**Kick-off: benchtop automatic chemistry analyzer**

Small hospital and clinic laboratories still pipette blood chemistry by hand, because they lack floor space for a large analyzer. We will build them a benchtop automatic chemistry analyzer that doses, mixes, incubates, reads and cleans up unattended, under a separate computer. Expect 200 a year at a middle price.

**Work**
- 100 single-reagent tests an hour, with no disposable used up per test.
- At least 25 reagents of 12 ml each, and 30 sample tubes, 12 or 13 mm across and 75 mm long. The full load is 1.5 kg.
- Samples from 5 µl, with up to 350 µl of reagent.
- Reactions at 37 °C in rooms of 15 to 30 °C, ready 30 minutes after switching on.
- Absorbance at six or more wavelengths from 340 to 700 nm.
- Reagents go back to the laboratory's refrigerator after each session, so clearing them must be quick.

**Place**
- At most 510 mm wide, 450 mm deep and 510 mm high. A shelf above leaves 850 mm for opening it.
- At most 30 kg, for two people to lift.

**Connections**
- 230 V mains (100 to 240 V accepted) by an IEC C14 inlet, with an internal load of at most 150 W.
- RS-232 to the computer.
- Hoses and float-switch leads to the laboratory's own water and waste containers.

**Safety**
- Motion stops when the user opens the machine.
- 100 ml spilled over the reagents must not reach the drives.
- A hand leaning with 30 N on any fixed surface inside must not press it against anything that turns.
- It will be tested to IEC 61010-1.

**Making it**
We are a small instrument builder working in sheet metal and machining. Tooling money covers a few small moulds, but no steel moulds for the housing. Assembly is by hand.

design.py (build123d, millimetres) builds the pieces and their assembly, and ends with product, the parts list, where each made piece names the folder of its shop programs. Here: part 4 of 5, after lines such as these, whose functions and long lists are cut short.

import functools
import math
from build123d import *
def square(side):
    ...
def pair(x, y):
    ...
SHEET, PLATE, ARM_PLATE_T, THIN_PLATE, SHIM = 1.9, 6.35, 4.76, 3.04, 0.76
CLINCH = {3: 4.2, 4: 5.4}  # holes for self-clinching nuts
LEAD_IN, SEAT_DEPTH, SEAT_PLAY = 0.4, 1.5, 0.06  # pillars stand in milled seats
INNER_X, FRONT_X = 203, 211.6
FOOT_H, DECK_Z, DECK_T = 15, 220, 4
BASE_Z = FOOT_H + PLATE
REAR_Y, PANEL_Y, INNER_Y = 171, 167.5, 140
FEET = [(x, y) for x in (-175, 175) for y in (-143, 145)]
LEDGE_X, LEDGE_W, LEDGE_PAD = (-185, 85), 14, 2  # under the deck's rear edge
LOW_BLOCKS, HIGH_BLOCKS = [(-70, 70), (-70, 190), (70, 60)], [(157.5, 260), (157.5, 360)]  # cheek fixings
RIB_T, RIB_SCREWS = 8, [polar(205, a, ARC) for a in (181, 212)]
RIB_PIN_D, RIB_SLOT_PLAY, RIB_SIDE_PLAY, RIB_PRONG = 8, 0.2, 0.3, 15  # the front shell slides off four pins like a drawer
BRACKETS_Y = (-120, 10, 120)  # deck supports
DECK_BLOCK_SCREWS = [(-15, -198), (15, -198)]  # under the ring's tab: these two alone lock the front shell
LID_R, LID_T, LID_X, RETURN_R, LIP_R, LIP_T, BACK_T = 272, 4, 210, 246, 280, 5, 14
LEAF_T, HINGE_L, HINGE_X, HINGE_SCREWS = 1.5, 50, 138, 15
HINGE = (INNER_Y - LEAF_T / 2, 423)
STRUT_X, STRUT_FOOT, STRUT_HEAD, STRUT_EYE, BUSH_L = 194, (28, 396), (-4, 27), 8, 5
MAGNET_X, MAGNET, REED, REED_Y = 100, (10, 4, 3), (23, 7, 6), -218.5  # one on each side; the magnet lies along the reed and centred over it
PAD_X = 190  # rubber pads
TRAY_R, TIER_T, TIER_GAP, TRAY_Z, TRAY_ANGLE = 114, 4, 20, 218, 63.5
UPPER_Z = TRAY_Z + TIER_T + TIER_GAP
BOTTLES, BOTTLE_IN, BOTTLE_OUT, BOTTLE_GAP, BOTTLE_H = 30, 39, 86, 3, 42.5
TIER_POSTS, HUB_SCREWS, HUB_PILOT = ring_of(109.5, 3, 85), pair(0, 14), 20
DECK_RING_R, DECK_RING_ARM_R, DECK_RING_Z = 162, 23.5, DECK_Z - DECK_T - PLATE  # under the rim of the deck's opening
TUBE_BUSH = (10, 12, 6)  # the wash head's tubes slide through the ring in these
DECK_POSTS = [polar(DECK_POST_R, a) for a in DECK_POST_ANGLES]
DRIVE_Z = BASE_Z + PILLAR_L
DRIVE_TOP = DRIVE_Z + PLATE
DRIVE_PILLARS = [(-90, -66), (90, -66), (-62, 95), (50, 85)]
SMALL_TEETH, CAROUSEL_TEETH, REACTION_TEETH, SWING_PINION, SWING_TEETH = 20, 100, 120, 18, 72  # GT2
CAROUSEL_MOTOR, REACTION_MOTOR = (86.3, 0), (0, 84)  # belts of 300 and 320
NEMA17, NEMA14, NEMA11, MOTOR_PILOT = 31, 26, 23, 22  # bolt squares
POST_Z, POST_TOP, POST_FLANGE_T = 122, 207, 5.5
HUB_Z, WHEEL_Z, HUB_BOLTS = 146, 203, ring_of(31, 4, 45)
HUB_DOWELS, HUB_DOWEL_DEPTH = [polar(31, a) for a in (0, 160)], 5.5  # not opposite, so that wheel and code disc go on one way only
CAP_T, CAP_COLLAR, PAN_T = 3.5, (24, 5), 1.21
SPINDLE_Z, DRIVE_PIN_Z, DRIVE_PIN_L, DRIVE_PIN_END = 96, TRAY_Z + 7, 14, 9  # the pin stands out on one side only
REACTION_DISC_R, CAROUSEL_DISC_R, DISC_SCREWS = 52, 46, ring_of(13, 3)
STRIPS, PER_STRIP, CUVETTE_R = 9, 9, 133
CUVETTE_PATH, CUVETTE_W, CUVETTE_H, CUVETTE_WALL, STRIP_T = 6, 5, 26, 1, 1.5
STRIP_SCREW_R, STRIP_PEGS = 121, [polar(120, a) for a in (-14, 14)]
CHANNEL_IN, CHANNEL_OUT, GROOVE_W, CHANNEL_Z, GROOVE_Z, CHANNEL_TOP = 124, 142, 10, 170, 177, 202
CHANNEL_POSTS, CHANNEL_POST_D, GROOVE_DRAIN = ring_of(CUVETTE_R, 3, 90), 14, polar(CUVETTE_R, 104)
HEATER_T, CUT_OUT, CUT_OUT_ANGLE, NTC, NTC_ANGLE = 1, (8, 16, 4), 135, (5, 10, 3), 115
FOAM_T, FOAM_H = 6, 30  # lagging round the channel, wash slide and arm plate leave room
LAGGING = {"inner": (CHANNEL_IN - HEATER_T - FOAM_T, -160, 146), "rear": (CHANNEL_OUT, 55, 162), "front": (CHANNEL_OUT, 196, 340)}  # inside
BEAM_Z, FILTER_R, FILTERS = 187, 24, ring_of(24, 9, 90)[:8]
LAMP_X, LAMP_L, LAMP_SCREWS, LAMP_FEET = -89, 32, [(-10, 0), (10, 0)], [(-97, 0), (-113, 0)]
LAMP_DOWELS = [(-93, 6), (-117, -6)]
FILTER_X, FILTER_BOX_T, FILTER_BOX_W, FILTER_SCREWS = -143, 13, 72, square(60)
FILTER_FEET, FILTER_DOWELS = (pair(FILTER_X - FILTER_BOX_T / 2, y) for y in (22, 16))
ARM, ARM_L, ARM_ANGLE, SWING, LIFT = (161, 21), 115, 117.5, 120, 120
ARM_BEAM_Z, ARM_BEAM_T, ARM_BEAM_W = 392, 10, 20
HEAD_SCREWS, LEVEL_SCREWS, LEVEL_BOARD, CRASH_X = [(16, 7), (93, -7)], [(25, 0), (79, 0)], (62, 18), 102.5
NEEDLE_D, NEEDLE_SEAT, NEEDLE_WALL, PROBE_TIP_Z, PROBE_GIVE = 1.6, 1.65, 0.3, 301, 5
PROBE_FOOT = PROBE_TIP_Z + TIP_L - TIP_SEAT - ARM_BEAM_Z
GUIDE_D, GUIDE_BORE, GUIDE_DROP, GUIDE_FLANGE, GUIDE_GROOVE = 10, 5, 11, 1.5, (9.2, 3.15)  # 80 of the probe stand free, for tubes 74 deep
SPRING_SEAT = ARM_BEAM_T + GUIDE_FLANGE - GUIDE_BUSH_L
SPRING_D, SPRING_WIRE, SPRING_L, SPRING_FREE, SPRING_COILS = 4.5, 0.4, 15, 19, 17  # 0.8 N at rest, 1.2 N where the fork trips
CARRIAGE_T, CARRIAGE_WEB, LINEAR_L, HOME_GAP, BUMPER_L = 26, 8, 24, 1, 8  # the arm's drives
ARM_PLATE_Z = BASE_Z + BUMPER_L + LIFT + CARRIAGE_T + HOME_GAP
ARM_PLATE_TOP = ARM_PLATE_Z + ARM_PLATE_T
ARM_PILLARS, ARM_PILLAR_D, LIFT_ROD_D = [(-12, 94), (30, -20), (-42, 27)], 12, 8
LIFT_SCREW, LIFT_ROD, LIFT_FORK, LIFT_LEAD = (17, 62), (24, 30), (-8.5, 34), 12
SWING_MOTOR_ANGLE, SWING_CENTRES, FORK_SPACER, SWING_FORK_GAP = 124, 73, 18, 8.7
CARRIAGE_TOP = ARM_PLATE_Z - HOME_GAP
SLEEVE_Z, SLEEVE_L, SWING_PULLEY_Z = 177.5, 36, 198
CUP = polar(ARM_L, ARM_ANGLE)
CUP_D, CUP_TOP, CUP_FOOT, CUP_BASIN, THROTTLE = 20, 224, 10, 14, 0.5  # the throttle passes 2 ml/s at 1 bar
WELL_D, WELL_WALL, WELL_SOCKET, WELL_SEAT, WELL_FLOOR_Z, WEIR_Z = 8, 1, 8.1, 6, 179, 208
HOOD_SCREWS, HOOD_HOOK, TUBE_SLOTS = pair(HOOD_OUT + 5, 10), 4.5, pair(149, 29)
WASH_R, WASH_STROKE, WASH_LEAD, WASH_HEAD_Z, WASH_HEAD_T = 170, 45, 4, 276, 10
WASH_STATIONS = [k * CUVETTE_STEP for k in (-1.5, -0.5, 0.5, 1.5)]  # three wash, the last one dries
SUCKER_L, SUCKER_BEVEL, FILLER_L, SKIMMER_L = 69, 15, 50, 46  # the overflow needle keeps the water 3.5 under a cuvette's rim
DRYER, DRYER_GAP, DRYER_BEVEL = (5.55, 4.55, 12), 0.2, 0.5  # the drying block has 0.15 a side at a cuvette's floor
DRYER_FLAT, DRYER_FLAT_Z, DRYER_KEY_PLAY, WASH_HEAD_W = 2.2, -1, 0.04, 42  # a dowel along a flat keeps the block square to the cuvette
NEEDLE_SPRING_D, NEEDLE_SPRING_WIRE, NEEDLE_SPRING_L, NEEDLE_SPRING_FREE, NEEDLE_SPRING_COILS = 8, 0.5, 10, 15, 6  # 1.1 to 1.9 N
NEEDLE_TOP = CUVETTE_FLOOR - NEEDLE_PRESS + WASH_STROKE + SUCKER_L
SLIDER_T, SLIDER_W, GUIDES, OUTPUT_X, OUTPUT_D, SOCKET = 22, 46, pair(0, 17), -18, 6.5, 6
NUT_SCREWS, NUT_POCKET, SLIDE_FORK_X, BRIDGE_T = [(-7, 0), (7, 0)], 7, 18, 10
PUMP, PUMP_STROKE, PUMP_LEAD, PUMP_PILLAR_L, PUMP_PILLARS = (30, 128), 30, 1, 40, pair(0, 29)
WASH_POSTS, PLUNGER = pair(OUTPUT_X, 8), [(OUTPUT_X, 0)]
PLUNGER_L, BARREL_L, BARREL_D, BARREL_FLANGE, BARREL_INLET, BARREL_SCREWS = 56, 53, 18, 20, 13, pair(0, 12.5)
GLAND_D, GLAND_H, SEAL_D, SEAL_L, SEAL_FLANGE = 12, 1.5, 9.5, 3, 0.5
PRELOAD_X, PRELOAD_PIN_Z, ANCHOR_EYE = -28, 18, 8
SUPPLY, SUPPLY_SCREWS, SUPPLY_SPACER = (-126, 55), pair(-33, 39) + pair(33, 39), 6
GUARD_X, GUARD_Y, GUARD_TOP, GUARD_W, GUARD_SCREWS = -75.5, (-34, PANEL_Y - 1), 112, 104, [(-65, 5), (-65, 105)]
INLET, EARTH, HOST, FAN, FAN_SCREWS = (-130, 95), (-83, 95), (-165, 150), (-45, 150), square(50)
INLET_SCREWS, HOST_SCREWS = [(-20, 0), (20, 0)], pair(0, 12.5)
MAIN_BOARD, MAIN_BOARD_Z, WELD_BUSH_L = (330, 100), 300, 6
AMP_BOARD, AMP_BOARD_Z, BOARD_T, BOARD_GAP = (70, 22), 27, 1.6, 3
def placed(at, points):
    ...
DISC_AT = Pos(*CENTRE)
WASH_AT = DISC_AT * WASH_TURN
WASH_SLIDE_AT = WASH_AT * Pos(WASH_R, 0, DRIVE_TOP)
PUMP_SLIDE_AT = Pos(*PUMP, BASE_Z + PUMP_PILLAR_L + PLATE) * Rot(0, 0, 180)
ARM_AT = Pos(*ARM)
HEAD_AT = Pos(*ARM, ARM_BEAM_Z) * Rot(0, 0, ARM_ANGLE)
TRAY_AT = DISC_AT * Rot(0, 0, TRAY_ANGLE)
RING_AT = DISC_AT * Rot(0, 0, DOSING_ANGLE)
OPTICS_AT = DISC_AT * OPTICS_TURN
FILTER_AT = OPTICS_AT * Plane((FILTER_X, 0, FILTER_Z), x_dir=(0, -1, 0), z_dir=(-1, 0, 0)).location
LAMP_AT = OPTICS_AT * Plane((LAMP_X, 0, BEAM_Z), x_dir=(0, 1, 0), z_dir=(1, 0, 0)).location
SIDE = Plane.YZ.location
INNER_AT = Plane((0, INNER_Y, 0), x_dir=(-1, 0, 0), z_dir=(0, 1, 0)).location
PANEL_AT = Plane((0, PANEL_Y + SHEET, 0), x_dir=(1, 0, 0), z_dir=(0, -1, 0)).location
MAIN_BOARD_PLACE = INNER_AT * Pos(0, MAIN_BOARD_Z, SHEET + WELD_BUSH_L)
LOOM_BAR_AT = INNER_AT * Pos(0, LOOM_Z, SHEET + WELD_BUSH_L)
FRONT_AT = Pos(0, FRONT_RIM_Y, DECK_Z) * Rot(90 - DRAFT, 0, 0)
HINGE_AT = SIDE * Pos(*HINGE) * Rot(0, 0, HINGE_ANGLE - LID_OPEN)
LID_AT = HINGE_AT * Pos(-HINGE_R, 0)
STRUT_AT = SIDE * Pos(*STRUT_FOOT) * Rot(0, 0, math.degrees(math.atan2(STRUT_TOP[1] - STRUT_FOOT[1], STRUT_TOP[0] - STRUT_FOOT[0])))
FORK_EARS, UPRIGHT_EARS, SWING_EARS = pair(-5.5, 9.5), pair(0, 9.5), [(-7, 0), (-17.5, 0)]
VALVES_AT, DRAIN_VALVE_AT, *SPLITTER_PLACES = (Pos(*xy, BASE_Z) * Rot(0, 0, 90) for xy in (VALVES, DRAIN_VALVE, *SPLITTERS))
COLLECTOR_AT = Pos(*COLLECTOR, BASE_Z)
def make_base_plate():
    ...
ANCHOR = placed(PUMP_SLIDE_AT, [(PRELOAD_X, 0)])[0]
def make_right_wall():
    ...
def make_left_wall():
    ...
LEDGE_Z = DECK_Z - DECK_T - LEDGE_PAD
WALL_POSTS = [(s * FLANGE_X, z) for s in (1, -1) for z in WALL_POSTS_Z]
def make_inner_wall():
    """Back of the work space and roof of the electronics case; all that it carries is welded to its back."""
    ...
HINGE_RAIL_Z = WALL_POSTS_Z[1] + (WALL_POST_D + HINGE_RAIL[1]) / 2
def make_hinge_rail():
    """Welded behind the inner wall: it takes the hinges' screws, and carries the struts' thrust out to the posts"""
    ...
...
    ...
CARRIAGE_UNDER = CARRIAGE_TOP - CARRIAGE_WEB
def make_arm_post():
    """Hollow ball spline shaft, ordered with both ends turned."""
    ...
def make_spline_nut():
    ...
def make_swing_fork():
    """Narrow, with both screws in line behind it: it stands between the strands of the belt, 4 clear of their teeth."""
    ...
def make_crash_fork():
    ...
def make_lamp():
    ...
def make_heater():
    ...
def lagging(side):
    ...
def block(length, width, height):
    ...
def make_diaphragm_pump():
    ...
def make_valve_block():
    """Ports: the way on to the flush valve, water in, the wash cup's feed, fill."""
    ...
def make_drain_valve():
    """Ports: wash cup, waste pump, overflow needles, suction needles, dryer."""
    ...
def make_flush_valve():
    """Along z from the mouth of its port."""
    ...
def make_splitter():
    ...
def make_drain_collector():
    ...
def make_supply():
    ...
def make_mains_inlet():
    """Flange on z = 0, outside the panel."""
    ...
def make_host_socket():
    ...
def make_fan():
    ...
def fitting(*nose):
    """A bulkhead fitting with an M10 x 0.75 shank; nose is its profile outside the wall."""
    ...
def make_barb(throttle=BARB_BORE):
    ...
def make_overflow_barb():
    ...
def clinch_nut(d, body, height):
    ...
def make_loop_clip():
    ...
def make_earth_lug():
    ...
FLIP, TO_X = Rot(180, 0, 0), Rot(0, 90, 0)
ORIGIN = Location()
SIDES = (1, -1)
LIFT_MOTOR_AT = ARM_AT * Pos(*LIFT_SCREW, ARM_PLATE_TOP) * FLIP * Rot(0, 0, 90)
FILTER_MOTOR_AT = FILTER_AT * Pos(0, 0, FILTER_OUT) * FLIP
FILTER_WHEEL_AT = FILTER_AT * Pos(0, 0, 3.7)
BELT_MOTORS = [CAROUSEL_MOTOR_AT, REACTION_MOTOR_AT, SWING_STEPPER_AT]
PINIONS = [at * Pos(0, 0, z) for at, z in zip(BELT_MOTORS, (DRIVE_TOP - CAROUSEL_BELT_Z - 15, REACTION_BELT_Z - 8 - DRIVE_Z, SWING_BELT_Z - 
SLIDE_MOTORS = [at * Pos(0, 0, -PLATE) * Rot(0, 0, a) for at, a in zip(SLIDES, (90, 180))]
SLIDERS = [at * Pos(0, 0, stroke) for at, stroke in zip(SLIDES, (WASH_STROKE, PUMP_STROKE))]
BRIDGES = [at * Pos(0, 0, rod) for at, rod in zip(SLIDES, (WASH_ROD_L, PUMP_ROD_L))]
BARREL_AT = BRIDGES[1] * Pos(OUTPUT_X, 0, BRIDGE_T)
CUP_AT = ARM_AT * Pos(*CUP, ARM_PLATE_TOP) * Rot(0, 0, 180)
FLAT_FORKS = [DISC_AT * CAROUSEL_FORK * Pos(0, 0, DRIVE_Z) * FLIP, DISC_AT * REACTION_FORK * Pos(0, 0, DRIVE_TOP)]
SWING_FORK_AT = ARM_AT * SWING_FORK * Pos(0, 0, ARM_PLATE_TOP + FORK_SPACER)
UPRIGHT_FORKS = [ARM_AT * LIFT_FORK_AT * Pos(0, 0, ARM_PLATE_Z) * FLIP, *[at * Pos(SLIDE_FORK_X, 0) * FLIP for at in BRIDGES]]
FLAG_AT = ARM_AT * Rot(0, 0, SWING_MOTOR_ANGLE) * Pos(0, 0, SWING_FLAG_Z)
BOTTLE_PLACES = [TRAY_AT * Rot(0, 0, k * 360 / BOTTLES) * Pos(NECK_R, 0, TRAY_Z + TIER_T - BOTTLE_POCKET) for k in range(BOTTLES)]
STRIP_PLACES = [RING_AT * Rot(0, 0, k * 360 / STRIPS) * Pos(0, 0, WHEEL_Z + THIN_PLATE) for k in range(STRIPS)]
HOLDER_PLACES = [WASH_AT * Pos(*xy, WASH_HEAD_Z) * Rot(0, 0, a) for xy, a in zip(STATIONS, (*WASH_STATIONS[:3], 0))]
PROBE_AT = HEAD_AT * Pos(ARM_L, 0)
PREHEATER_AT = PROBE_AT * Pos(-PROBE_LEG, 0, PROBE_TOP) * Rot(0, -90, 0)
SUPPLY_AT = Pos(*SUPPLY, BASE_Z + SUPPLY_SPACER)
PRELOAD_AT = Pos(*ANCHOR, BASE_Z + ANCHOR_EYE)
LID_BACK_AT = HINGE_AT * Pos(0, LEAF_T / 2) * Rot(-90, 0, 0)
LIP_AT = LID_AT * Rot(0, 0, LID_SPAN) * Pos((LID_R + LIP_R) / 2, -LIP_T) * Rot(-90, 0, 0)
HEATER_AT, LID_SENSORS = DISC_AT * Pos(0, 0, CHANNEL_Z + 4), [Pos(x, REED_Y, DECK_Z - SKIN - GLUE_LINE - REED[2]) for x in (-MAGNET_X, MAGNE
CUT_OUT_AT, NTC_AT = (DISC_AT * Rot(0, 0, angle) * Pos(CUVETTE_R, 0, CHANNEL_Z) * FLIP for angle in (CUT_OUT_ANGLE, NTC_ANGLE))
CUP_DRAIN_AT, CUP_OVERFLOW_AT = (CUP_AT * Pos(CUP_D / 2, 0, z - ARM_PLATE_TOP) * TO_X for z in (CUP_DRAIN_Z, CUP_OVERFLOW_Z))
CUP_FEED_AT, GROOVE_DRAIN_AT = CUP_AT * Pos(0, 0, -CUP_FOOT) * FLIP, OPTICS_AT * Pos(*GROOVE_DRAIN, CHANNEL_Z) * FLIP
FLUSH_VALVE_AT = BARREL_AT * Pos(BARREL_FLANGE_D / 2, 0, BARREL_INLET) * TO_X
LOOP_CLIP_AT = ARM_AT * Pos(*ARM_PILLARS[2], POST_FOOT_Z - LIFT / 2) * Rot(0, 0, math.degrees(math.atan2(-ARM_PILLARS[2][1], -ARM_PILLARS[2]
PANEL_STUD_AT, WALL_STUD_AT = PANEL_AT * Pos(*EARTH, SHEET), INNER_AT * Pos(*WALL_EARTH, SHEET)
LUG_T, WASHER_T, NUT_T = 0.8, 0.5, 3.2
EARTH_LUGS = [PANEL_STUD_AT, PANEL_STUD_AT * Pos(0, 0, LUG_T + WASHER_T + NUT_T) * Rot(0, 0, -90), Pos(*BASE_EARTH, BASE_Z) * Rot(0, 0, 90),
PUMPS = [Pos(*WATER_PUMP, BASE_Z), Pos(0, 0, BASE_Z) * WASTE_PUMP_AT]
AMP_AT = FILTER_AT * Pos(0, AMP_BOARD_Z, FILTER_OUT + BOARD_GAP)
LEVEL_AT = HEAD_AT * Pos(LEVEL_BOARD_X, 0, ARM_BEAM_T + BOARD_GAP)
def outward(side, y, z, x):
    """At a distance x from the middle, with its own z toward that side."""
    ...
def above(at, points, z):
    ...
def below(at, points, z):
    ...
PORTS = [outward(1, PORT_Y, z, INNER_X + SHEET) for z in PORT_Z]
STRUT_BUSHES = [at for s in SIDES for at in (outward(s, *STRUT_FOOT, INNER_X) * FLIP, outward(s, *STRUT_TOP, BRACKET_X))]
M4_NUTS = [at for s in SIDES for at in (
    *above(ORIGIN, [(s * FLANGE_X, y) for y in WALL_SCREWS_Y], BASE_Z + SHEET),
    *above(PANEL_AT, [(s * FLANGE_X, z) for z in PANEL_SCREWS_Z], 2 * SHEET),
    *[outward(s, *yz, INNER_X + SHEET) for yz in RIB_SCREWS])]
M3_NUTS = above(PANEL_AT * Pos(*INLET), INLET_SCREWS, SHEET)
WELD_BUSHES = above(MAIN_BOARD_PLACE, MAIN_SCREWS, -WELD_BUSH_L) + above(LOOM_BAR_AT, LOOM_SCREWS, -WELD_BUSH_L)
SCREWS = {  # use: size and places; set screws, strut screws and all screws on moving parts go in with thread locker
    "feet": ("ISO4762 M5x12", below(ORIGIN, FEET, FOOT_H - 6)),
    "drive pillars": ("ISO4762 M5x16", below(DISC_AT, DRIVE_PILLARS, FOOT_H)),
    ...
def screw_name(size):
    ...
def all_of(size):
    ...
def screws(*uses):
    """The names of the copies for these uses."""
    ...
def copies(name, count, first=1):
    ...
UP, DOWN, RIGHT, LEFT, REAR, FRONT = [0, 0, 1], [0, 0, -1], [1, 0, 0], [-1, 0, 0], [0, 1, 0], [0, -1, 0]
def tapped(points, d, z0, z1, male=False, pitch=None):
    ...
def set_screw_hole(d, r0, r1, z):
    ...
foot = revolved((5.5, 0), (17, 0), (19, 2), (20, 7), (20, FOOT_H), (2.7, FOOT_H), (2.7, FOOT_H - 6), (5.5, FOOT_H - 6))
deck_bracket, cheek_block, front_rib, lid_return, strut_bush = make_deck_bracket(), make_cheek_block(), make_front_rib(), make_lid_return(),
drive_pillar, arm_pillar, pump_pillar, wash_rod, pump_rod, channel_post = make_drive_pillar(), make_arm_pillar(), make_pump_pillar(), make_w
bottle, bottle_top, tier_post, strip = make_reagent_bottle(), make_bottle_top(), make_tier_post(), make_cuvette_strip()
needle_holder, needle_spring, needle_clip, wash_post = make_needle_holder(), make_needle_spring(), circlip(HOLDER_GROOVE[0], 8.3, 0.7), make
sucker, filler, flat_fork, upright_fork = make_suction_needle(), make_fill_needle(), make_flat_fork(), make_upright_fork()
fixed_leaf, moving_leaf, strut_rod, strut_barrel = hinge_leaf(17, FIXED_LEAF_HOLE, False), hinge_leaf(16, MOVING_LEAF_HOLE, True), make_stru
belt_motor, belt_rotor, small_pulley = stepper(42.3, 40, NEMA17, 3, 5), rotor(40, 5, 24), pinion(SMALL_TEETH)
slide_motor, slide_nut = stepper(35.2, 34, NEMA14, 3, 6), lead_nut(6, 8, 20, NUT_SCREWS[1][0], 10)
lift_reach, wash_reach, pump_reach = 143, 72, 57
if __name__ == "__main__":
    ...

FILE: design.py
    b6001, b6806, b6808, b6900 = bearing(12, 28, 8), bearing(30, 42, 7), bearing(40, 52, 7), bearing(10, 22, 6)
    thumb_screw = revolved((0, -5), (1.5, -5), (1.5, 0), (4.5, 0), (4.5, 5.5), (4, 6), (0, 6))
    glass_filter, diaphragm_pump = revolved((0, 0), (4, 0), (4, 3), (0, 3)), make_diaphragm_pump()
    socket_nose = [(7, 0), (7, 12), (6, 14), (3, 14), (3, 6), (1.5, 6)]
    hose_port, port_nut = fitting((7.5, 0), (7.5, 11), (5, 12), (3, 17), (3.4, 17), (2.6, 22), (1.5, 22)), nut(10, 16, 5)
    pad, insert = revolved((0, 0), (3, 0), (2.5, -1.5), (0, -1.5)), revolved((1.5, -4), (2, -4), (2, 0), (1.5, 0))
    weld_bush = revolved((0, 0), (2.5, 0), (2.5, WELD_BUSH_L), (1.5, WELD_BUSH_L), (1.5, 1), (0, 1))
    m3_nut, m4_nut, earth_nut, earth_lug = clinch_nut(3, 6.3, 1.5), clinch_nut(4, 7.9, 2), nut(4, 7, NUT_T), make_earth_lug()
    strut_pad, wall_post, deck_post = make_strut_pad(), make_wall_post(), make_deck_post()
    skimmer, splitter, overflow_barb = make_overflow_needle(), make_splitter(), make_overflow_barb()
    lid_magnet, lid_sensor = block(*MAGNET), block(*REED)
    assembly = Compound(children=[
        Pos(0, 0, FOOT_H) * make_base_plate(),  # Base plate-1
        *[Pos(x, y) * foot for x, y in FEET],  # Foot
        SIDE * Pos(0, 0, INNER_X) * make_right_wall(),  # Right wall-1
        SIDE * Pos(0, 0, -INNER_X - SHEET) * make_left_wall(),  # Left wall-1
        *[Plane((s * INNER_X, y, DECK_Z - DECK_T), x_dir=(0, -s, 0), z_dir=(-s, 0, 0)).location * deck_bracket for s in SIDES for y in BRACKETS_Y],  # Deck bracket
        *[outward(s, *STRUT_FOOT, INNER_X + SHEET) * strut_pad for s in SIDES],  # Strut pad
        *[at * m4_nut for at in M4_NUTS],  # Clinch nut M4
        *[at * m3_nut for at in M3_NUTS],  # Clinch nut M3
        SIDE * Pos(0, 0, INNER_X) * make_right_cheek(),  # Right cheek-1
        SIDE * Pos(0, 0, -INNER_X) * Rot(0, 180, 0) * make_left_cheek(),  # Left cheek-1
        *[outward(s, *yz, INNER_X + SHEET) * cheek_block for s in SIDES for yz in LOW_BLOCKS + HIGH_BLOCKS],  # Cheek block
        FRONT_AT * make_front_shell(),  # Front shell-1
        *[SIDE * Pos(0, 0, x) * front_rib for x in (INNER_X - RIB_SIDE_PLAY - RIB_T, RIB_SIDE_PLAY - INNER_X)],  # Front rib
        *[outward(s, *yz, INNER_X - RIB_T) * ring(4.3, RIB_PIN_D, RIB_T) for s in SIDES for yz in RIB_SCREWS],  # Rib spacer
        Pos(0, DECK_BLOCK_Y, DECK_Z - DECK_T - DECK_BLOCK[2]) * make_deck_block(),  # Deck block-1
        Pos(0, 0, DECK_Z - DECK_T) * make_deck(),  # Deck-1
        DISC_AT * Pos(0, 0, DECK_RING_Z) * make_deck_ring(),  # Deck ring-1
        *[at * ring(*TUBE_BUSH) for at in above(WASH_AT, TUBE_SLOTS, DECK_RING_Z)],  # Tube bush
        *[at * deck_post for at in above(DISC_AT, DECK_POSTS, DRIVE_TOP)],  # Deck post
        *[at * insert for at in above(ORIGIN, DECK_BLOCK_SCREWS, DECK_Z - DECK_T) + above(WASH_AT, HOOD_SCREWS, DECK_Z) + below(HEAD_AT, HEAD_SCREWS, ARM_BEAM_T)],  # Insert
        ARM_AT * Pos(0, 0, DECK_Z) * make_deck_bush(),  # Deck bush-1
        INNER_AT * make_inner_wall(),  # Inner wall-1
        *[at * wall_post for at in above(INNER_AT, WALL_POSTS, SHEET)],  # Wall post
        INNER_AT * Pos(0, HINGE_RAIL_Z, SHEET) * make_hinge_rail(),  # Hinge rail-1
        Pos(sum(LEDGE_X) / 2, INNER_Y - 7, LEDGE_Z) * block(LEDGE_X[1] - LEDGE_X[0] - 4, 8, LEDGE_PAD),  # Ledge strip-1
        PANEL_AT * make_rear_panel(),  # Rear panel-1
        DISC_AT * Pos(0, 0, DECK_Z) * make_ring_cover(),  # Ring cover-1
        WASH_AT * Pos(0, 0, DECK_Z) * make_wash_cover(),  # Wash cover-1
        LID_AT * make_lid_shell(),  # Lid shell-1
        *[LID_AT * Pos(0, 0, x) * lid_return for x in (LID_X - LID_T, -LID_X)],  # Lid return
        LID_BACK_AT * make_lid_back(),  # Lid back-1
        LIP_AT * make_lid_lip(),  # Lid lip-1
        *[at * Rot(0, 0, 90) * lid_magnet for at in above(LIP_AT, pair(0, MAGNET_X), LIP_T - MAGNET[2])],  # Lid magnet
        *[at * pad for at in below(LIP_AT, pair(0, PAD_X), LIP_T)],  # Lid pad
        *[at * lid_sensor for at in LID_SENSORS],  # Lid sensor
        LID_BACK_AT * Pos(0, 0, BACK_T) * make_right_strut_bracket(),  # Right strut bracket-1
        LID_BACK_AT * Pos(0, 0, BACK_T) * make_left_strut_bracket(),  # Left strut bracket-1
        *[SIDE * Pos(*HINGE, s * HINGE_X) * Rot(0, 0, -90) * fixed_leaf for s in SIDES],  # Hinge fixed leaf
        *[HINGE_AT * Pos(0, 0, s * HINGE_X) * moving_leaf for s in SIDES],  # Hinge moving leaf
        *[STRUT_AT * Pos(0, 0, s * STRUT_X) * strut_rod for s in SIDES],  # Strut rod
        *[STRUT_AT * Pos(0, 0, s * STRUT_X) * strut_barrel for s in SIDES],  # Strut barrel
        *[at * strut_bush for at in STRUT_BUSHES],  # Strut bush
        TRAY_AT * Pos(0, 0, TRAY_Z) * make_lower_tier(),  # Lower tier-1
        TRAY_AT * Pos(0, 0, UPPER_Z) * make_upper_tier(),  # Upper tier-1
        *[at * tier_post for at in above(TRAY_AT, TIER_POSTS, TRAY_Z + TIER_T)],  # Tier post
        TRAY_AT * Pos(0, 0, TRAY_Z) * make_tray_hub(),  # Tray hub-1
        TRAY_AT * Pos(0, 0, UPPER_Z + TIER_T) * make_handle(),  # Handle-1
        *[at * bottle for at in BOTTLE_PLACES],  # Reagent bottle
        *[at * bottle_top for at in BOTTLE_PLACES],  # Bottle top
        *[at * drive_pillar for at in above(DISC_AT, DRIVE_PILLARS, BASE_Z - SEAT_DEPTH)],  # Drive pillar
        DISC_AT * Pos(0, 0, DRIVE_Z) * make_drive_plate(),  # Drive plate-1
        DISC_AT * Pos(0, 0, POST_Z) * make_bearing_post(),  # Bearing post-1
        *[DISC_AT * Pos(0, 0, z) * b6001[0] for z in (POST_Z, POST_TOP - 8)],  # Spindle bearing inner
        *[DISC_AT * Pos(0, 0, z) * b6001[1] for z in (POST_Z, POST_TOP - 8)],  # Spindle bearing outer
        TRAY_AT * Pos(0, 0, SPINDLE_Z) * make_spindle(),  # Spindle-1
        TRAY_AT * Pos(DRIVE_PIN_END - DRIVE_PIN_L, 0, DRIVE_PIN_Z) * TO_X * dowel(DRIVE_PIN_L),  # Drive pin-1
        TRAY_AT * make_carousel_pulley(),  # Carousel pulley-1
        TRAY_AT * Pos(0, 0, CAROUSEL_DISC_Z) * make_carousel_disc(),  # Carousel disc-1
        DISC_AT * Pos(0, 0, CAROUSEL_BELT_Z + 0.5) * belt(CAROUSEL_TEETH, SMALL_TEETH, CAROUSEL_MOTOR[0]),  # Carousel belt-1
        *[DISC_AT * Pos(0, 0, z) * b6808[0] for z in (HUB_Z + 2, WHEEL_Z - 7)],  # Hub bearing inner
        *[DISC_AT * Pos(0, 0, z) * b6808[1] for z in (HUB_Z + 2, WHEEL_Z - 7)],  # Hub bearing outer
        RING_AT * Pos(0, 0, HUB_Z) * make_reaction_hub(),  # Reaction hub-1
        *[at * dowel(10) for at in above(OPTICS_AT, LAMP_DOWELS + FILTER_DOWELS, DRIVE_Z) + above(RING_AT, HUB_DOWELS, WHEEL_Z - HUB_DOWEL_DEPTH)],  # Dowel
        *[at * dowel(18) for at in below(RING_AT, HUB_DOWELS, HUB_Z + HUB_DOWEL_DEPTH)],  # Long dowel
        RING_AT * make_reaction_pulley(),  # Reaction pulley-1
        RING_AT * Pos(0, 0, REACTION_DISC_Z) * make_reaction_disc(),  # Reaction disc-1
        DISC_AT * Pos(0, 0, REACTION_BELT_Z + 0.5) * Rot(0, 0, 90) * belt(REACTION_TEETH, SMALL_TEETH, REACTION_MOTOR[1]),  # Reaction belt-1
        *[at * belt_motor for at in BELT_MOTORS],  # Stepper
        *[at * belt_rotor for at in BELT_MOTORS],  # Stepper rotor
        *[at * small_pulley for at in PINIONS[:2]],  # Motor pulley
        PINIONS[2] * pinion(SWING_PINION),  # Swing motor pulley-1
        *[at * flat_fork for at in FLAT_FORKS],  # Flat fork
        SWING_FORK_AT * make_swing_fork(),  # Swing fork-1
        *[at * upright_fork for at in UPRIGHT_FORKS],  # Upright fork
        DISC_AT * Pos(0, 0, POST_TOP) * make_bearing_cap(),  # Bearing cap-1
        DISC_AT * Pos(0, 0, POST_TOP + CAP_T) * make_drip_pan(),  # Drip pan-1
        DISC_AT * Pos(0, 0, POST_TOP + CAP_T) * make_pan_collar(),  # Pan collar-1
        RING_AT * Pos(0, 0, WHEEL_Z) * make_cuvette_wheel(),  # Cuvette wheel-1
        *[at * strip for at in STRIP_PLACES],  # Cuvette strip
        *[at * thumb_screw for at in [strip_at * Pos(STRIP_SCREW_R, 0, STRIP_T) for strip_at in STRIP_PLACES] + above(LAMP_AT, LAMP_SCREWS, 2)],  # Thumb screw
        *[at * channel_post for at in above(OPTICS_AT, CHANNEL_POSTS, DRIVE_TOP)],  # Channel post
        OPTICS_AT * Pos(0, 0, CHANNEL_Z) * make_heated_channel(),  # Heated channel-1
        HEATER_AT * make_heater(),  # Heater-1
        CUT_OUT_AT * block(*CUT_OUT),  # Heater cut-out-1
        NTC_AT * block(*NTC),  # Temperature sensor-1
        DISC_AT * Pos(0, 0, CHANNEL_Z - FOAM_T) * make_channel_mat(),  # Channel mat-1
        DISC_AT * Pos(0, 0, CHANNEL_Z) * lagging("inner"),  # Inner lagging-1
        DISC_AT * Pos(0, 0, CHANNEL_Z) * lagging("rear"),  # Rear lagging-1
        DISC_AT * Pos(0, 0, CHANNEL_Z) * lagging("front"),  # Front lagging-1
        LAMP_AT * make_lamp_house(),  # Lamp house-1
        LAMP_AT * make_lamp(),  # Lamp-1
        LAMP_AT * Pos(0, 0, 3 - LAMP_L) * revolved((0, 0), (5, 0), (5, 2), (2.5, 2.8), (0, 3)),  # Lens-1
        FILTER_AT * make_filter_housing(),  # Filter housing-1
        FILTER_AT * Pos(0, 0, FILTER_BOX_T) * make_filter_lid(),  # Filter lid-1
        FILTER_WHEEL_AT * make_filter_wheel(),  # Filter wheel-1
        *[at * glass_filter for at in above(FILTER_WHEEL_AT, FILTERS, 0)],  # Filter
        FILTER_MOTOR_AT * stepper(28, 32, NEMA11, 2.5, 5),  # Filter motor-1
        FILTER_MOTOR_AT * rotor(32, 5, 15),  # Filter motor rotor-1
        AMP_AT * make_photometer_board(),  # Photometer board-1

        AMP_AT * Pos(0, FILTER_R - AMP_BOARD_Z) * revolved((0, 0), (4.6, 0), (4.6, -0.5), (4.1, -0.5), (4.1, -5), (0, -5)),  # Photodiode-1
        *[at * ring(3.2, 6, BOARD_GAP) for at in above(AMP_AT, AMP_SCREWS, -BOARD_GAP) + above(LEVEL_AT, LEVEL_HOLES, -BOARD_GAP)],  # Board spacer
        *[at * arm_pillar for at in above(ARM_AT, ARM_PILLARS, BASE_Z - SEAT_DEPTH)],  # Arm pillar
        ARM_AT * Pos(*LIFT_ROD, BASE_Z - SEAT_DEPTH) * make_lift_rod(),  # Lift rod-1
        ARM_AT * Pos(*LIFT_ROD, BASE_Z) * ring(7.7, 16, BUMPER_L),  # Lift bumper-1
        LOOP_CLIP_AT * make_loop_clip(),  # Loop clip-1
        ARM_AT * Pos(0, 0, ARM_PLATE_Z) * make_arm_plate(),  # Arm plate-1
        ARM_AT * Pos(0, 0, ARM_PLATE_TOP) * make_swing_housing(),  # Swing housing-1
        *[ARM_AT * Pos(0, 0, ARM_PLATE_TOP + z) * b6806[0] for z in (0, 7)],  # Swing bearing inner
        *[ARM_AT * Pos(0, 0, ARM_PLATE_TOP + z) * b6806[1] for z in (0, 7)],  # Swing bearing outer
        ARM_AT * Pos(0, 0, SLEEVE_Z) * make_swing_sleeve(),  # Swing sleeve-1
        ARM_AT * Pos(0, 0, ARM_PLATE_TOP - 1.5) * circlip(28.6, 33.6, 1.5),  # Sleeve circlip-1
        ARM_AT * make_swing_pulley(),  # Swing pulley-1
        ARM_AT * Pos(0, 0, SWING_BELT_Z + 0.5) * Rot(0, 0, SWING_MOTOR_ANGLE) * belt(SWING_TEETH, SWING_PINION, SWING_CENTRES),  # Swing belt-1
        FLAG_AT * make_swing_flag(),  # Swing flag-1
        *[at * ring(3.2, 6, FORK_SPACER) for at in above(SWING_FORK_AT, SWING_EARS, -FORK_SPACER)],  # Fork spacer
        ARM_AT * Pos(0, 0, SLEEVE_Z) * make_spline_nut(),  # Spline nut-1
        ARM_AT * Rot(0, 0, ARM_ANGLE) * make_arm_post(),  # Arm post-1
        ARM_AT * Pos(0, 0, CARRIAGE_TOP) * make_lift_carriage(),  # Lift carriage-1
        ARM_AT * Pos(0, 0, CARRIAGE_UNDER) * b6900[0],  # Foot bearing inner-1
        ARM_AT * Pos(0, 0, CARRIAGE_UNDER) * b6900[1],  # Foot bearing outer-1
        ARM_AT * Pos(0, 0, CARRIAGE_UNDER - 1) * circlip(9.6, 13.6, 1),  # Post circlip-1
        ARM_AT * Pos(*LIFT_ROD, CARRIAGE_TOP - CARRIAGE_T) * ring(8.04, 15, LINEAR_L),  # Linear bearing-1
        LIFT_MOTOR_AT * stepper(42.3, 34, NEMA17, 3, 8),  # Lift motor-1
        LIFT_MOTOR_AT * rotor(34, 8, lift_reach, False),  # Lift screw-1
        ARM_AT * Pos(*LIFT_SCREW, CARRIAGE_UNDER) * FLIP * lead_nut(8, 10.2, 22, 8, CARRIAGE_WEB - 0.5),  # Lift nut-1
        HEAD_AT * make_arm_beam(),  # Arm beam-1
        HEAD_AT * make_arm_cover(),  # Arm cover-1
        PROBE_AT * make_probe_guide(),  # Probe guide-1
        PROBE_AT * make_probe_holder(),  # Probe holder-1
        PROBE_AT * Pos(0, 0, PROBE_FOOT) * make_probe(),  # Probe-1
        PROBE_AT * Pos(0, 0, PROBE_TIP_Z - ARM_BEAM_Z) * make_probe_tip(),  # Probe tip-1
        PROBE_AT * Pos(0, 0, ARM_BEAM_T + GUIDE_FLANGE) * make_probe_flag(),  # Probe flag-1
        PROBE_AT * Pos(0, 0, SPRING_SEAT - SPRING_L) * make_probe_spring(),  # Probe spring-1
        PREHEATER_AT * make_preheater(),  # Preheater-1
        HEAD_AT * Pos(CRASH_X, 0, ARM_BEAM_T) * make_crash_fork(),  # Crash fork-1
        LEVEL_AT * make_level_board(),  # Level board-1
        CUP_AT * make_wash_cup(),  # Wash cup-1
        ARM_AT * Pos(*CUP, WEIR_Z - WELL_L) * make_wash_well(),  # Wash well-1
        CUP_AT * Pos(0, 0, -ARM_PLATE_T - 1.1) * Rot(0, 0, 90) * e_clip(9, 18.5, 1.1),  # Cup clip-1
        ARM_AT * Pos(*CUP, DECK_Z) * revolved((9.85, 0), (14, 0), (14, 1), (11, 3), (9.85, 3)),  # Cup collar-1
        CUP_DRAIN_AT * make_barb(),  # Hose barb-1
        CUP_FEED_AT * make_barb(THROTTLE),  # Throttle barb-1
        *[at * overflow_barb for at in (CUP_OVERFLOW_AT, GROOVE_DRAIN_AT)],  # Overflow barb
        *[at * wash_rod for at in above(WASH_SLIDE_AT, GUIDES, 0)],  # Wash rod
        *[at * pump_rod for at in above(PUMP_SLIDE_AT, GUIDES, 0)],  # Pump rod
        SLIDERS[0] * make_slider(),  # Slider-1
        SLIDERS[1] * make_pump_slider(),  # Pump slider-1
        BRIDGES[0] * make_bridge(),  # Bridge-1
        BRIDGES[1] * make_pump_bridge(),  # Pump bridge-1
        SLIDE_MOTORS[0] * slide_motor,  # Wash motor-1
        SLIDE_MOTORS[0] * rotor(34, 6, wash_reach, False),  # Wash screw-1
        SLIDERS[0] * Pos(0, 0, SLIDER_T - NUT_POCKET) * slide_nut,  # Wash nut-1
        *[at * wash_post for at in above(SLIDERS[0], WASH_POSTS, SLIDER_T - SOCKET)],  # Wash post
        WASH_AT * Pos(0, 0, WASH_HEAD_Z) * make_wash_head(),  # Wash head-1
        WASH_AT * Pos(DRYER_KEY[0], WASH_HEAD_W / 2, WASH_HEAD_Z + DRYER_KEY[1]) * Rot(90, 0, 0) * dowel(10),  # Dryer key-1
        *[at * needle_holder for at in HOLDER_PLACES[:3]],  # Needle holder
        HOLDER_PLACES[3] * make_dryer_holder(),  # Dryer holder-1
        *[at * Pos(0, 0, -NEEDLE_SPRING_L) * needle_spring for at in HOLDER_PLACES],  # Needle spring
        *[at * Pos(0, 0, WASH_HEAD_T) * needle_clip for at in HOLDER_PLACES],  # Needle clip
        *[at * sucker for at in above(WASH_AT, SUCKERS, NEEDLE_TOP - SUCKER_L)],  # Suction needle
        *[at * filler for at in above(WASH_AT, FILLERS, NEEDLE_TOP - FILLER_L)],  # Fill needle
        *[at * skimmer for at in above(WASH_AT, SKIMMERS, NEEDLE_TOP - SKIMMER_L)],  # Overflow needle
        WASH_AT * Pos(*STATIONS[3], NEEDLE_TOP - SUCKER_L + DRYER_GAP) * Rot(0, 0, WASH_STATIONS[3]) * make_drying_tip(),  # Drying tip-1
        *[at * pump_pillar for at in above(Pos(*PUMP), PUMP_PILLARS, BASE_Z)],  # Pump pillar
        PUMP_SLIDE_AT * Pos(0, 0, -PLATE) * make_pump_plate(),  # Pump plate-1
        SLIDE_MOTORS[1] * slide_motor,  # Dosing motor-1
        SLIDE_MOTORS[1] * rotor(34, 6, pump_reach, False),  # Dosing screw-1
        SLIDERS[1] * Pos(0, 0, SLIDER_T - NUT_POCKET) * slide_nut,  # Dosing nut-1
        SLIDERS[1] * Pos(OUTPUT_X, 0, SLIDER_T - SOCKET) * make_plunger(),  # Plunger-1
        SLIDERS[1] * Pos(PRELOAD_X, 9, PRELOAD_PIN_Z) * Rot(90, 0, 0) * dowel(18),  # Spring pin-1
        Pos(*ANCHOR, BASE_Z) * make_spring_anchor(),  # Spring anchor-1
        PRELOAD_AT * make_preload_spring(),  # Preload spring-1
        BARREL_AT * make_pump_barrel(),  # Pump barrel-1
        BARREL_AT * Pos(0, 0, GLAND_H) * make_lip_seal(),  # Plunger seal-1
        BARREL_AT * Pos(0, 0, BARREL_L) * revolved((0.85, -8), (2.5, -8), (2.5, -6), (3.175, -6), (3.175, 2), (4.5, 2), (4.5, 9), (0.85, 9)),  # Line fitting-1
        FLUSH_VALVE_AT * make_flush_valve(),  # Flush valve-1
        PUMPS[0] * diaphragm_pump,  # Water pump-1
        PUMPS[1] * diaphragm_pump,  # Waste pump-1
        DRAIN_VALVE_AT * make_drain_valve(),  # Drain valve-1
        VALVES_AT * make_valve_block(),  # Valve block-1
        SPLITTER_PLACES[0] * splitter,  # Fill manifold-1
        *[at * splitter for at in SPLITTER_PLACES[1:]],  # Waste manifold
        COLLECTOR_AT * make_drain_collector(),  # Drain collector-1
        PORTS[0] * fitting(*socket_nose),  # Waste level socket-1
        PORTS[1] * fitting(*socket_nose),  # Water level socket-1
        *[at * hose_port for at in PORTS[2:]],  # Hose port
        *[at * Pos(0, 0, -SHEET - 5) * port_nut for at in PORTS],  # Port nut
        SUPPLY_AT * make_supply(),  # Power supply-1
        *[at * ring(3.2, 8, SUPPLY_SPACER) for at in above(SUPPLY_AT, SUPPLY_SCREWS, -SUPPLY_SPACER)],  # Supply spacer
        SIDE * Pos(0, 0, GUARD_X) * make_supply_guard(),  # Supply guard-1
        PANEL_AT * Pos(*INLET) * make_mains_inlet(),  # Mains inlet-1
        PANEL_AT * Pos(*HOST, SHEET) * make_host_socket(),  # Host socket-1
        PANEL_AT * Pos(*FAN, SHEET) * make_fan(),  # Fan-1
        PANEL_AT * Pos(*EARTH) * revolved((0, 0), (2, 0), (2, 11.5), (1.55, 12), (0, 12)),  # Earth stud-1
        WALL_STUD_AT * revolved((0, 0), (2, 0), (2, 7.5), (1.55, 8), (0, 8)),  # Weld stud-1
        *[at * earth_lug for at in EARTH_LUGS],  # Earth lug
        *[at * Pos(0, 0, LUG_T) * ring(4.3, 8, WASHER_T) for at in EARTH_LUGS],  # Toothed washer
        *[EARTH_LUGS[k] * Pos(0, 0, LUG_T + WASHER_T) * earth_nut for k in (0, 1, 3)],  # Earth nut
        *[at * weld_bush for at in WELD_BUSHES],  # Weld bush
        LOOM_BAR_AT * make_loom_bar(),  # Loom bar-1
        MAIN_BOARD_PLACE * make_main_board(),  # Main board-1
        *all_of("ISO4762 M3x6"),  # Cap screw M3x6
        *all_of("ISO4762 M3x8"),  # Cap screw M3x8
        *all_of("ISO4762 M3x10"),  # Cap screw M3x10
        *all_of("ISO4762 M3x12"),  # Cap screw M3x12
        *all_of("ISO4762 M3x16"),  # Cap screw M3x16
        *all_of("ISO4762 M3x20"),  # Cap screw M3x20
        *all_of("ISO4762 M3x25"),  # Cap screw M3x25
        *all_of("ISO4762 M3x30"),  # Cap screw M3x30
        *all_of("ISO4762 M4x8"),  # Cap screw M4x8
        *all_of("ISO4762 M4x12"),  # Cap screw M4x12
        *all_of("ISO4762 M4x16"),  # Cap screw M4x16
        *all_of("ISO4762 M4x20"),  # Cap screw M4x20
        *all_of("ISO4762 M4x50"),  # Cap screw M4x50
        *all_of("ISO4762 M5x12"),  # Cap screw M5x12
        *all_of("ISO4762 M5x16"),  # Cap screw M5x16
        *all_of("ISO7380 M2.5x6"),  # Button screw M2.5x6
        *all_of("ISO7380 M2.5x10"),  # Button screw M2.5x10
        *all_of("ISO7380 M3x6"),  # Button screw M3x6
        *all_of("ISO7380 M3x8"),  # Button screw M3x8
        *all_of("ISO7380 M3x10"),  # Button screw M3x10
        *all_of("ISO7380 M3x16"),  # Button screw M3x16
        *all_of("ISO7380 M3x20"),  # Button screw M3x20
        *all_of("ISO7380 M4x8"),  # Button screw M4x8
        *all_of("ISO7380 M4x10"),  # Button screw M4x10
        *all_of("ISO7380 M4x12"),  # Button screw M4x12
        *all_of("ISO7380 M4x16"),  # Button screw M4x16
        *all_of("ISO7380 M4x20"),  # Button screw M4x20
        *all_of("ISO10642 M3x8"),  # Countersunk screw M3x8
        *all_of("ISO10642 M3x10"),  # Countersunk screw M3x10
        *all_of("ISO10642 M4x16"),  # Countersunk screw M4x16
        *all_of("ISO4026 M3x4"),  # Set screw M3x4
        *all_of("ISO4026 M3x5"),  # Set screw M3x5
        *all_of("ISO4026 M3x8"),  # Set screw M3x8
        *all_of("ISO4026 M4x5"),  # Set screw M4x5
        *all_of("ISO4026 M4x6"),  # Set screw M4x6
        *all_of("TAPPING 2.9x9.5"),  # Tapping screw 2.9x9.5
        *all_of("TAPPING 3.5x13"),  # Tapping screw 3.5x13
    ])

    WHITE, PURPLE, BLUE, BLACK = "#f1f1ee", "#35205f", "#1f6fd0", "#18181a"
    ALU, ALU_SHEET, STAINLESS, ACETAL = "aluminium 6061-T6", "aluminium 5052-H32", "stainless steel 303", "acetal (POM)"
    MADE = [  # material, finish, pieces
        (ALU_SHEET, "aluminium", ["Base plate", "Drive plate", "Arm plate", "Pump plate", "Deck ring", "Drip pan", "Supply guard"]),
        (ALU_SHEET, WHITE + " paint", ["Loom bar"]),
        (ALU_SHEET, "black anodised aluminium", ["Cuvette wheel", "Filter lid"]),
        ("steel DC01", WHITE + " paint", ["Right wall", "Left wall", "Deck bracket", "Inner wall", "Rear panel"]),
        ("mild steel S235", WHITE + " paint", ["Strut pad", "Wall post", "Hinge rail"]),
        ("ABS", WHITE + " plastic", ["Right cheek", "Left cheek", "Cheek block", "Front shell", "Front rib", "Deck block", "Deck", "Deck bush"]),
        ("ABS", PURPLE + " plastic", ["Ring cover"]),
        ("PA12", PURPLE + " paint", ["Wash cover", "Arm cover"]),
        ("PA12", "#7d858c paint", ["Handle"]),
        ("acrylic", "clear", ["Lid shell", "Lid return", "Lid back", "Lid lip", "Cuvette strip", "Pump barrel"]),
        ("stainless steel 304", "stainless steel", ["Carousel disc", "Reaction disc", "Swing flag"]),
        ("stainless steel 316", "stainless steel", ["Probe", "Probe tip", "Suction needle", "Fill needle", "Overflow needle", "Plunger"]),
        ("stainless steel 304", "stainless steel", ["Probe spring", "Needle spring", "Preload spring"]),
        (STAINLESS, "stainless steel", ["Strut bush", "Tier post", "Spindle", "Wash rod", "Pump rod", "Wash post", "Needle holder", "Dryer holder"]),
        ("hardened shaft steel", "steel", ["Lift rod"]),
        (ACETAL, BLUE + " plastic", ["Lower tier", "Upper tier"]),
        (ACETAL, BLACK + " plastic", ["Tray hub", "Channel post", "Slider", "Bridge", "Pump slider", "Pump bridge"]),
        ("PVC", WHITE + " plastic", ["Wash cup", "Wash well", "Wash head"]),
        ("foam", BLACK + " rubber", ["Channel mat"]),
        ("PPSU", BLACK + " plastic", ["Probe holder", "Probe flag", "Drying tip"]),
        ("PTFE", WHITE + " plastic", ["Probe guide"]),
        ("PP", "#f4f4f2 plastic", ["Reagent bottle", "Bottle top"]),
        (ALU, "aluminium", ["Drive pillar", "Deck post", "Arm pillar", "Pump pillar", "Bearing post", "Reaction hub", "Bearing cap", "Pan collar", "Swing housing", "Swing sleeve", "Lift carriage", "Arm beam", "Right strut bracket", "Left strut bracket"]),
        (ALU, "black anodised aluminium", ["Heated channel", "Lamp house", "Filter housing", "Filter wheel"]),
        ("FR4", "green", ["Main board", "Photometer board", "Level board"]),
    ]

    def bought(name, material, finish, grams, **more):
        return {"bought": name, "material": material, "finish": finish, "grams": grams, **more}

    def unit(name, **parts):
        return {piece.replace("_", " "): bought(name, *rest[:3], **({"threads": rest[3]} if rest[3:] else {})) for piece, rest in parts.items()}

    def motor(name, case, turning, grams, bolts, thread, lead_screw=None):
        pieces = {case: bought(name, "steel", "#2a2a2c paint", round(0.8 * grams), threads=tapped(square(bolts), thread, 0, -MOTOR_GRIP)), turning: bought(name, "stainless steel", "steel", round(0.2 * grams))}
        if lead_screw:
            pieces[turning]["threads"] = tapped([(0, 0)], lead_screw[0], 3, lead_screw[2], True, lead_screw[1])
        return pieces

    STEEL, DARK = ("steel", "steel"), ("ABS", BLACK + " plastic")
    pieces = {name: {"folder": name.lower().replace(" ", "_"), "material": material, "finish": finish} for material, finish, names in MADE for name in names}
    pieces |= {screw_name(size): {"bought": size, "finish": "stainless steel"} for size, _ in SCREWS.values()}
    pieces |= {
        **motor("stepper motor NEMA 17 x 40, 1.8 deg, 0.85 A, 0.4 N m", "Stepper", "Stepper rotor", 280, NEMA17, 3),
        **motor("stepper motor NEMA 11 x 32, 1.8 deg, 0.67 A, 0.06 N m", "Filter motor", "Filter motor rotor", 110, NEMA11, 2.5),
        **motor("stepper motor NEMA 17 x 34, 1.2 A, 0.28 N m, with lead screw Tr8x12", "Lift motor", "Lift screw", 270, NEMA17, 3, (8, 3, lift_reach)),
        **motor("stepper motor NEMA 14 x 34, 0.8 A, 0.18 N m, with lead screw Tr6x4", "Wash motor", "Wash screw", 185, NEMA14, 3, (6, 1, wash_reach)),
        **motor("stepper motor NEMA 14 x 34, 0.8 A, 0.18 N m, with lead screw Tr6x1", "Dosing motor", "Dosing screw", 180, NEMA14, 3, (6, 1, pump_reach)),
        "Lift nut": bought("flange nut Tr8x12", ACETAL, BLACK + " plastic", 3, threads=tapped([(0, 0)], 8, 3.5, 0.5 - CARRIAGE_WEB, pitch=3)),
        "Wash nut": bought("flange nut Tr6x4", "bronze", "bronze", 9, threads=tapped([(0, 0)], 6, 3.5, -10, pitch=1)),
        "Dosing nut": bought("flange nut Tr6x1", "bronze", "bronze", 9, threads=tapped([(0, 0)], 6, 3.5, -10, pitch=1)),
        **{f"{place} bearing {part}": {"bought": f"BEARING {size}"} for place, size in (("Spindle", 6001), ("Foot", 6900)) for part in ("inner", "outer")},
        **unit("thin-section ball bearing 6808-2RS, 40 x 52 x 7", Hub_bearing_inner=(*STEEL, 13), Hub_bearing_outer=(*STEEL, 20)),
        **unit("thin-section ball bearing 6806-2RS, 30 x 42 x 7", Swing_bearing_inner=(*STEEL, 10), Swing_bearing_outer=(*STEEL, 16)),
        **unit("hollow ball spline 13, nut 24 x 36", Spline_nut=(*STEEL, 75), Arm_post=("stainless steel", "stainless steel", 195)),
        **unit("flat hinge 50 x 33", Hinge_fixed_leaf=("stainless steel", "stainless steel", 15), Hinge_moving_leaf=("stainless steel", "stainless steel", 11)),
        **unit("gas spring 12/4, 40 N, 40 stroke, damped at its end, with eyes", Strut_rod=("steel", "chrome", 15), Strut_barrel=("steel", "#4a4a48 paint", 32)),
        "Linear bearing": bought("linear ball bearing LM8UU", *STEEL, 13),
        "Motor pulley": bought("timing pulley GT2 20 teeth, bore 5", "aluminium", "aluminium", 6, threads=set_screw_hole(3, 2.5, 7, 3.5)),
        "Swing motor pulley": bought("timing pulley GT2 18 teeth, bore 5", "aluminium", "aluminium", 5, threads=set_screw_hole(3, 2.5, 7, 3.5)),
        "Carousel pulley": bought("timing pulley GT2 100 teeth, bore 12, hub turned and tapped to order", "aluminium", "aluminium", 86, threads=set_screw_hole(4, 6, 12, SPINDLE_Z + 4) + tapped(DISC_SCREWS, 3, CAROUSEL_DISC_Z, CAROUSEL_DISC_Z - 7)),
        "Reaction pulley": bought("timing pulley GT2 120 teeth, bore 48, turned and drilled to order", "aluminium", "aluminium", 82),
        "Swing pulley": bought("timing pulley GT2 72 teeth, bore 30, hub turned and tapped to order", "aluminium", "aluminium", 30, threads=set_screw_hole(3, 15, 18.2, SLEEVE_SCREW_Z) + tapped(placed(Rot(0, 0, SWING_MOTOR_ANGLE), FLAG_SCREWS), 2.5, SWING_FLAG_Z, SWING_FLAG_Z - 6)),
        **{f"{axis} belt": bought(f"timing belt GT2 {length} x 6", "rubber", "black rubber", 3) for axis, length in (("Carousel", 300), ("Reaction", 320), ("Swing", 240))},
        "Flat fork": bought("optical fork sensor 5 mm, 5 to 24 V, side mounting", *DARK, 3),
        "Swing fork": bought("optical fork sensor 5 mm, 5 to 24 V, narrow, with a tail for two screws", *DARK, 3),
        "Upright fork": bought("optical fork sensor 5 mm, 5 to 24 V, upright", *DARK, 3),
        "Crash fork": bought("optical fork sensor 13 mm, 5 V", *DARK, 2),
        "Foot": bought("rubber foot 40 x 15 with steel washer", "rubber", "black rubber", 22),
        "Lift bumper": bought("rubber bumper for an 8 mm rod, 16 x 8", "rubber", "black rubber", 2),
        "Insert": {"bought": "INSERT M3x4"},
        **{f"Clinch nut M{d}": {"bought": f"CLINCH M{d}"} for d in CLINCH},
        "Weld bush": bought("tapped weld bush M3, 5 x 6", *STEEL, 0.7, threads=tapped([(0, 0)], 3, WELD_BUSH_L, 1)),
        "Weld stud": bought("weld stud M4x8", *STEEL, 0.8, threads=tapped([(0, 0)], 4, 0, 8, True)),
        "Ledge strip": bought("self-adhesive rubber strip 8 x 2", "rubber EPDM", "black rubber", 5),
        "Loop clip": bought("cable clip for a 12 mm rod", "PA6", BLACK + " plastic", 0.5),
        "Preheater": bought("in-line liquid heater 24 V 10 W, 0.35 ml, with thermistor and thermal fuse, ferrule fittings for 1.6 tube", "PEEK", "#c9b38a plastic", 4),
        "Cup collar": bought("rubber V-ring for a 20 mm shaft", "rubber EPDM", "black rubber", 1),
        "Lid magnet": bought("block magnet N42 10 x 4 x 3, magnetised along its length", "steel", "nickel", 0.9),  # 5 mT along the reed, which closes at 1.5
        "Lid pad": {"bought": "FOOT 6x1.5", "finish": "clear"},
        "Lid sensor": bought("reed sensor 23 x 7 x 6, 10 to 15 AT, 0.5 A, with a plug", *DARK, 3),
        **{name: {"bought": f"ISO2338 3x{length}"} for name, length in (("Dowel", 10), ("Drive pin", DRIVE_PIN_L), ("Long dowel", 18), ("Spring pin", 18), ("Dryer key", 10))},
        "Spring anchor": bought("spring anchor M4 with an eye", "stainless steel", "stainless steel", 2.5, threads=tapped([(0, 0)], 4, 0, -6, True)),
        "Thumb screw": bought("knurled thumb screw M3x5", "stainless steel", "stainless steel", 3, threads=tapped([(0, 0)], 3, 0, -5, True)),
        "Heater": bought("self-adhesive silicone foil heater 24 V 40 W", "silicone", "#c8501e rubber", 18),
        **{f"{side.title()} lagging": bought(f"self-adhesive closed-cell foam tape 30 x 6, {math.radians(end - start) * (r + FOAM_T / 2):.0f} long", "foam", BLACK + " rubber", round((end - start) / 30))
           for side, (r, start, end) in LAGGING.items()},
        "Heater cut-out": bought("bimetal thermal cut-out 60 C 5 A", "PBT", WHITE + " plastic", 2),
        "Temperature sensor": bought("NTC thermistor 10k, surface probe", "aluminium", "aluminium", 1),
        "Lamp": bought("halogen lamp 6 V 10 W on a prefocused flange", "glass", "clear", 6),
        "Lens": bought("quartz lens 10 x 3, f 15", "glass", "clear", 0.5),
        "Filter": bought("interference filter 8 x 3: 340, 405, 450, 510, 546, 578, 630, 700 nm, levelled by neutral density", "glass", "#7a3fa0 glass", 0.4),
        "Photodiode": bought("UV silicon photodiode S1336, TO-5", *STEEL, 1),
        "Board spacer": bought("nylon spacer 3.2 x 6 x 3", "PA6", WHITE + " plastic", 0.1),
        "Fork spacer": bought("spacer 3.2 x 6 x 18", "aluminium", "aluminium", 1),
        "Tube bush": bought("nylon sleeve bush 10 x 12 x 6", "PA6", WHITE + " plastic", 0.2),
        "Rib spacer": bought("spacer 4.3 x 8 x 8", "aluminium", "aluminium", 0.8),
        "Supply spacer": bought("spacer 3.2 x 8 x 6", "aluminium", "aluminium", 0.7),
        "Sleeve circlip": bought("circlip DIN 471 30 x 1.5", "spring steel", "blackened steel", 3, flexible=True),
        "Post circlip": bought("circlip DIN 471 10 x 1", "spring steel", "blackened steel", 0.4, flexible=True),
        "Needle clip": bought("circlip DIN 471 6 x 0.7", "stainless spring steel 301", "stainless steel", 0.1, flexible=True),
        "Cup clip": {"bought": "DIN6799 9"},
        "Plunger seal": bought("spring-energised lip seal with a clamping flange, 6.5 x 9.5 x 3", "PTFE", WHITE + " plastic", 0.2),
        "Hose barb": bought("bond-in hose barb, shank 4, for 2.4 tube", "stainless steel 316", "stainless steel", 1.3),
        "Throttle barb": bought("bond-in hose barb with a 0.5 orifice, shank 4, for 2.4 tube", "stainless steel 316", "stainless steel", 1.3),
        "Overflow barb": bought("bond-in hose barb, shank 5, bore 3.5, for 4 tube", "stainless steel 316", "stainless steel", 2),
        "Line fitting": bought("flangeless fitting 1/4-28 for 1.6 tube", "PEEK", "#c9b38a plastic", 1, threads=tapped([(0, 0)], 6.35, 2, -6, True)),
        "Water pump": bought("diaphragm liquid pump 24 V 4 W, 300 ml/min, 1 bar, with a bypass valve", "PP", "#3a3d42 plastic", 110),
        "Waste pump": bought("diaphragm pump for air and liquid 24 V 6 W, 3 l/min of air, 400 ml/min of liquid", "PP", "#3a3d42 plastic", 110),  # 25 mbar with three needles in air; the lift is 11
        "Drain valve": bought("manifold with four 2/2 solenoid valves 24 V 2.5 W, bore 2", "PPS", "#3a3d42 plastic", 200),  # the waste pump draws on one branch at a time
        "Valve block": bought("manifold with two 2/2 solenoid valves 24 V 2.5 W and a through port", "PPS", "#3a3d42 plastic", 105),
        "Flush valve": bought("in-line 2/2 solenoid valve 24 V 2.5 W, normally closed, 6 bar both ways, 1/4-28 nose", "PEEK", "#3a3d42 plastic", 22, threads=tapped([(0, 0)], 6.35, 2, -6, True)),
        "Fill manifold": bought("barbed manifold, four ports, a 0.2 orifice in each outlet", "PP", WHITE + " plastic", 8),  # 0.3 ml/s to each cuvette, whatever its tube's length
        "Waste manifold": bought("barbed manifold, four ports", "PP", WHITE + " plastic", 8),
        "Drain collector": bought("barbed manifold, two inlets for 4 tube and a spout of 6", "PP", WHITE + " plastic", 10),
        **{f"{name} level socket": bought("panel socket M10 for a float switch, 2 poles", "PA6", colour + " plastic", 6, threads=tapped([(0, 0)], 10, 0, -10, True, 0.75)) for name, colour in (("Waste", "#9c2a32"), ("Water", "#4c8a3c"))},
        "Hose port": bought("bulkhead hose barb M10", "stainless steel", "stainless steel", 22, threads=tapped([(0, 0)], 10, 0, -10, True, 0.75)),
        "Port nut": {"bought": "ISO4035 M10x0.75", "finish": "stainless steel"},
        "Power supply": bought("enclosed power supply 100 to 240 V AC, 24 V 150 W", "aluminium", "aluminium", 480, threads=tapped(SUPPLY_SCREWS, 3, 0, 5)),
        "Mains inlet": bought("IEC C14 inlet with 2-pole switch and fuse 250 V T3.15A", "PA6 V0", BLACK + " plastic", 32),
        "Host socket": bought("D-sub 9 panel socket, RS-232", *STEEL, 9, threads=tapped(HOST_SCREWS, 3, 0, 4)),
        "Fan": bought("fan 60 x 15, 24 V 2 W", "PBT", BLACK + " plastic", 35, threads=tapped(FAN_SCREWS, 4, 0, 15)),
        "Earth stud": {"bought": "STUD M4x12"},
        "Earth lug": bought("ring terminal M4", "copper", "tin", 0.6),
        "Toothed washer": bought("toothed lock washer DIN 6798 A 4.3", "spring steel", "zinc steel", 0.2),
        "Earth nut": {"bought": "ISO4032 M4"},
    }

    SIDE_NAMES = ("right", "left")
    NEEDLES = {n: [f"Needle holder-{n}", f"Suction needle-{n}", f"Fill needle-{n}", f"Overflow needle-{n}"] for n in (1, 2, 3)} | {4: ["Dryer holder-1", "Suction needle-4", "Drying tip-1"]}

    bodies = {
        "frame": [],
        "lid": ["Lid shell-1", *copies("Lid return", 2), "Lid back-1", "Lid lip-1", *copies("Lid magnet", 2), *copies("Lid pad", 2), "Right strut bracket-1", "Left strut bracket-1",
                *copies("Hinge moving leaf", 2), "Strut bush-2", "Strut bush-4", *screws("lid hinges", "right strut head", "left strut head")],
        **{f"{name} strut {part}": [f"Strut {part}-{k + 1}"] for k, name in enumerate(SIDE_NAMES) for part in ("rod", "barrel")},
        "carousel": ["Spindle-1", "Drive pin-1", *copies("Spindle bearing inner", 2), "Carousel pulley-1", "Carousel disc-1", "Lower tier-1", "Upper tier-1", *copies("Tier post", 3), "Tray hub-1", "Handle-1",
                     *copies("Reagent bottle", BOTTLES), *copies("Bottle top", BOTTLES), *screws("carousel disc", "carousel pulley", "handle", "lower tier", "upper tier", "lower posts", "upper posts")],
        "carousel rotor": ["Stepper rotor-1", "Motor pulley-1", *screws("carousel pinion")],
        "reaction ring": ["Reaction hub-1", *copies("Hub bearing outer", 2), "Reaction pulley-1", "Reaction disc-1", "Cuvette wheel-1", *copies("Cuvette strip", STRIPS), *copies("Thumb screw", STRIPS),
                          *copies("Dowel", 2, 5), *copies("Long dowel", 2), *screws("reaction pulley", "cuvette wheel")],
        "reaction rotor": ["Stepper rotor-2", "Motor pulley-2", *screws("reaction pinion")],
        "sleeve": ["Swing sleeve-1", "Spline nut-1", *copies("Swing bearing inner", 2), "Sleeve circlip-1", "Swing pulley-1", "Swing flag-1", *screws("swing pulley", "swing flag")],
        "swing rotor": ["Stepper rotor-3", "Swing motor pulley-1", *screws("swing pinion")],
        "arm": ["Arm post-1", "Foot bearing inner-1", "Post circlip-1", "Arm beam-1", "Arm cover-1", "Crash fork-1", "Level board-1", *copies("Board spacer", 2, 3), "Probe guide-1", "Probe spring-1", *copies("Insert", 2, 5),
                *screws("arm beam", "probe guide", "level board", "crash fork", "arm cover")],
        "probe": ["Probe holder-1", "Probe-1", "Probe tip-1", "Probe flag-1", "Preheater-1"],
        "carriage": ["Lift carriage-1", "Foot bearing outer-1", "Linear bearing-1", "Lift nut-1", *screws("foot bearing", "lift nut")],
        "lift screw": ["Lift screw-1"],
        "wash head": ["Slider-1", "Wash nut-1", *copies("Wash post", 2), "Wash head-1", "Dryer key-1", *copies("Needle spring", 4), *screws("wash nut", "wash output", "wash head")],
        **{f"needle {n}": [*names, f"Needle clip-{n}"] for n, names in NEEDLES.items()},
        "wash screw": ["Wash screw-1"],
        "plunger": ["Pump slider-1", "Spring pin-1", "Dosing nut-1", "Plunger-1", *screws("pump nut", "pump output")],
        "dosing screw": ["Dosing screw-1"],
        "filter wheel": ["Filter wheel-1", "Filter motor rotor-1", *copies("Filter", 8), *screws("filter wheel")],
    }

    def joint(name, kind, on, moves, at, axis=UP, **more):
        return {"name": name, "type": kind, "on": on, "moves": moves, "at": at, "axis": axis, **more}

    def joined(kind, *pairs):
        return [[a, b, kind] for names, b in pairs for a in ([names] if isinstance(names, str) else names)]
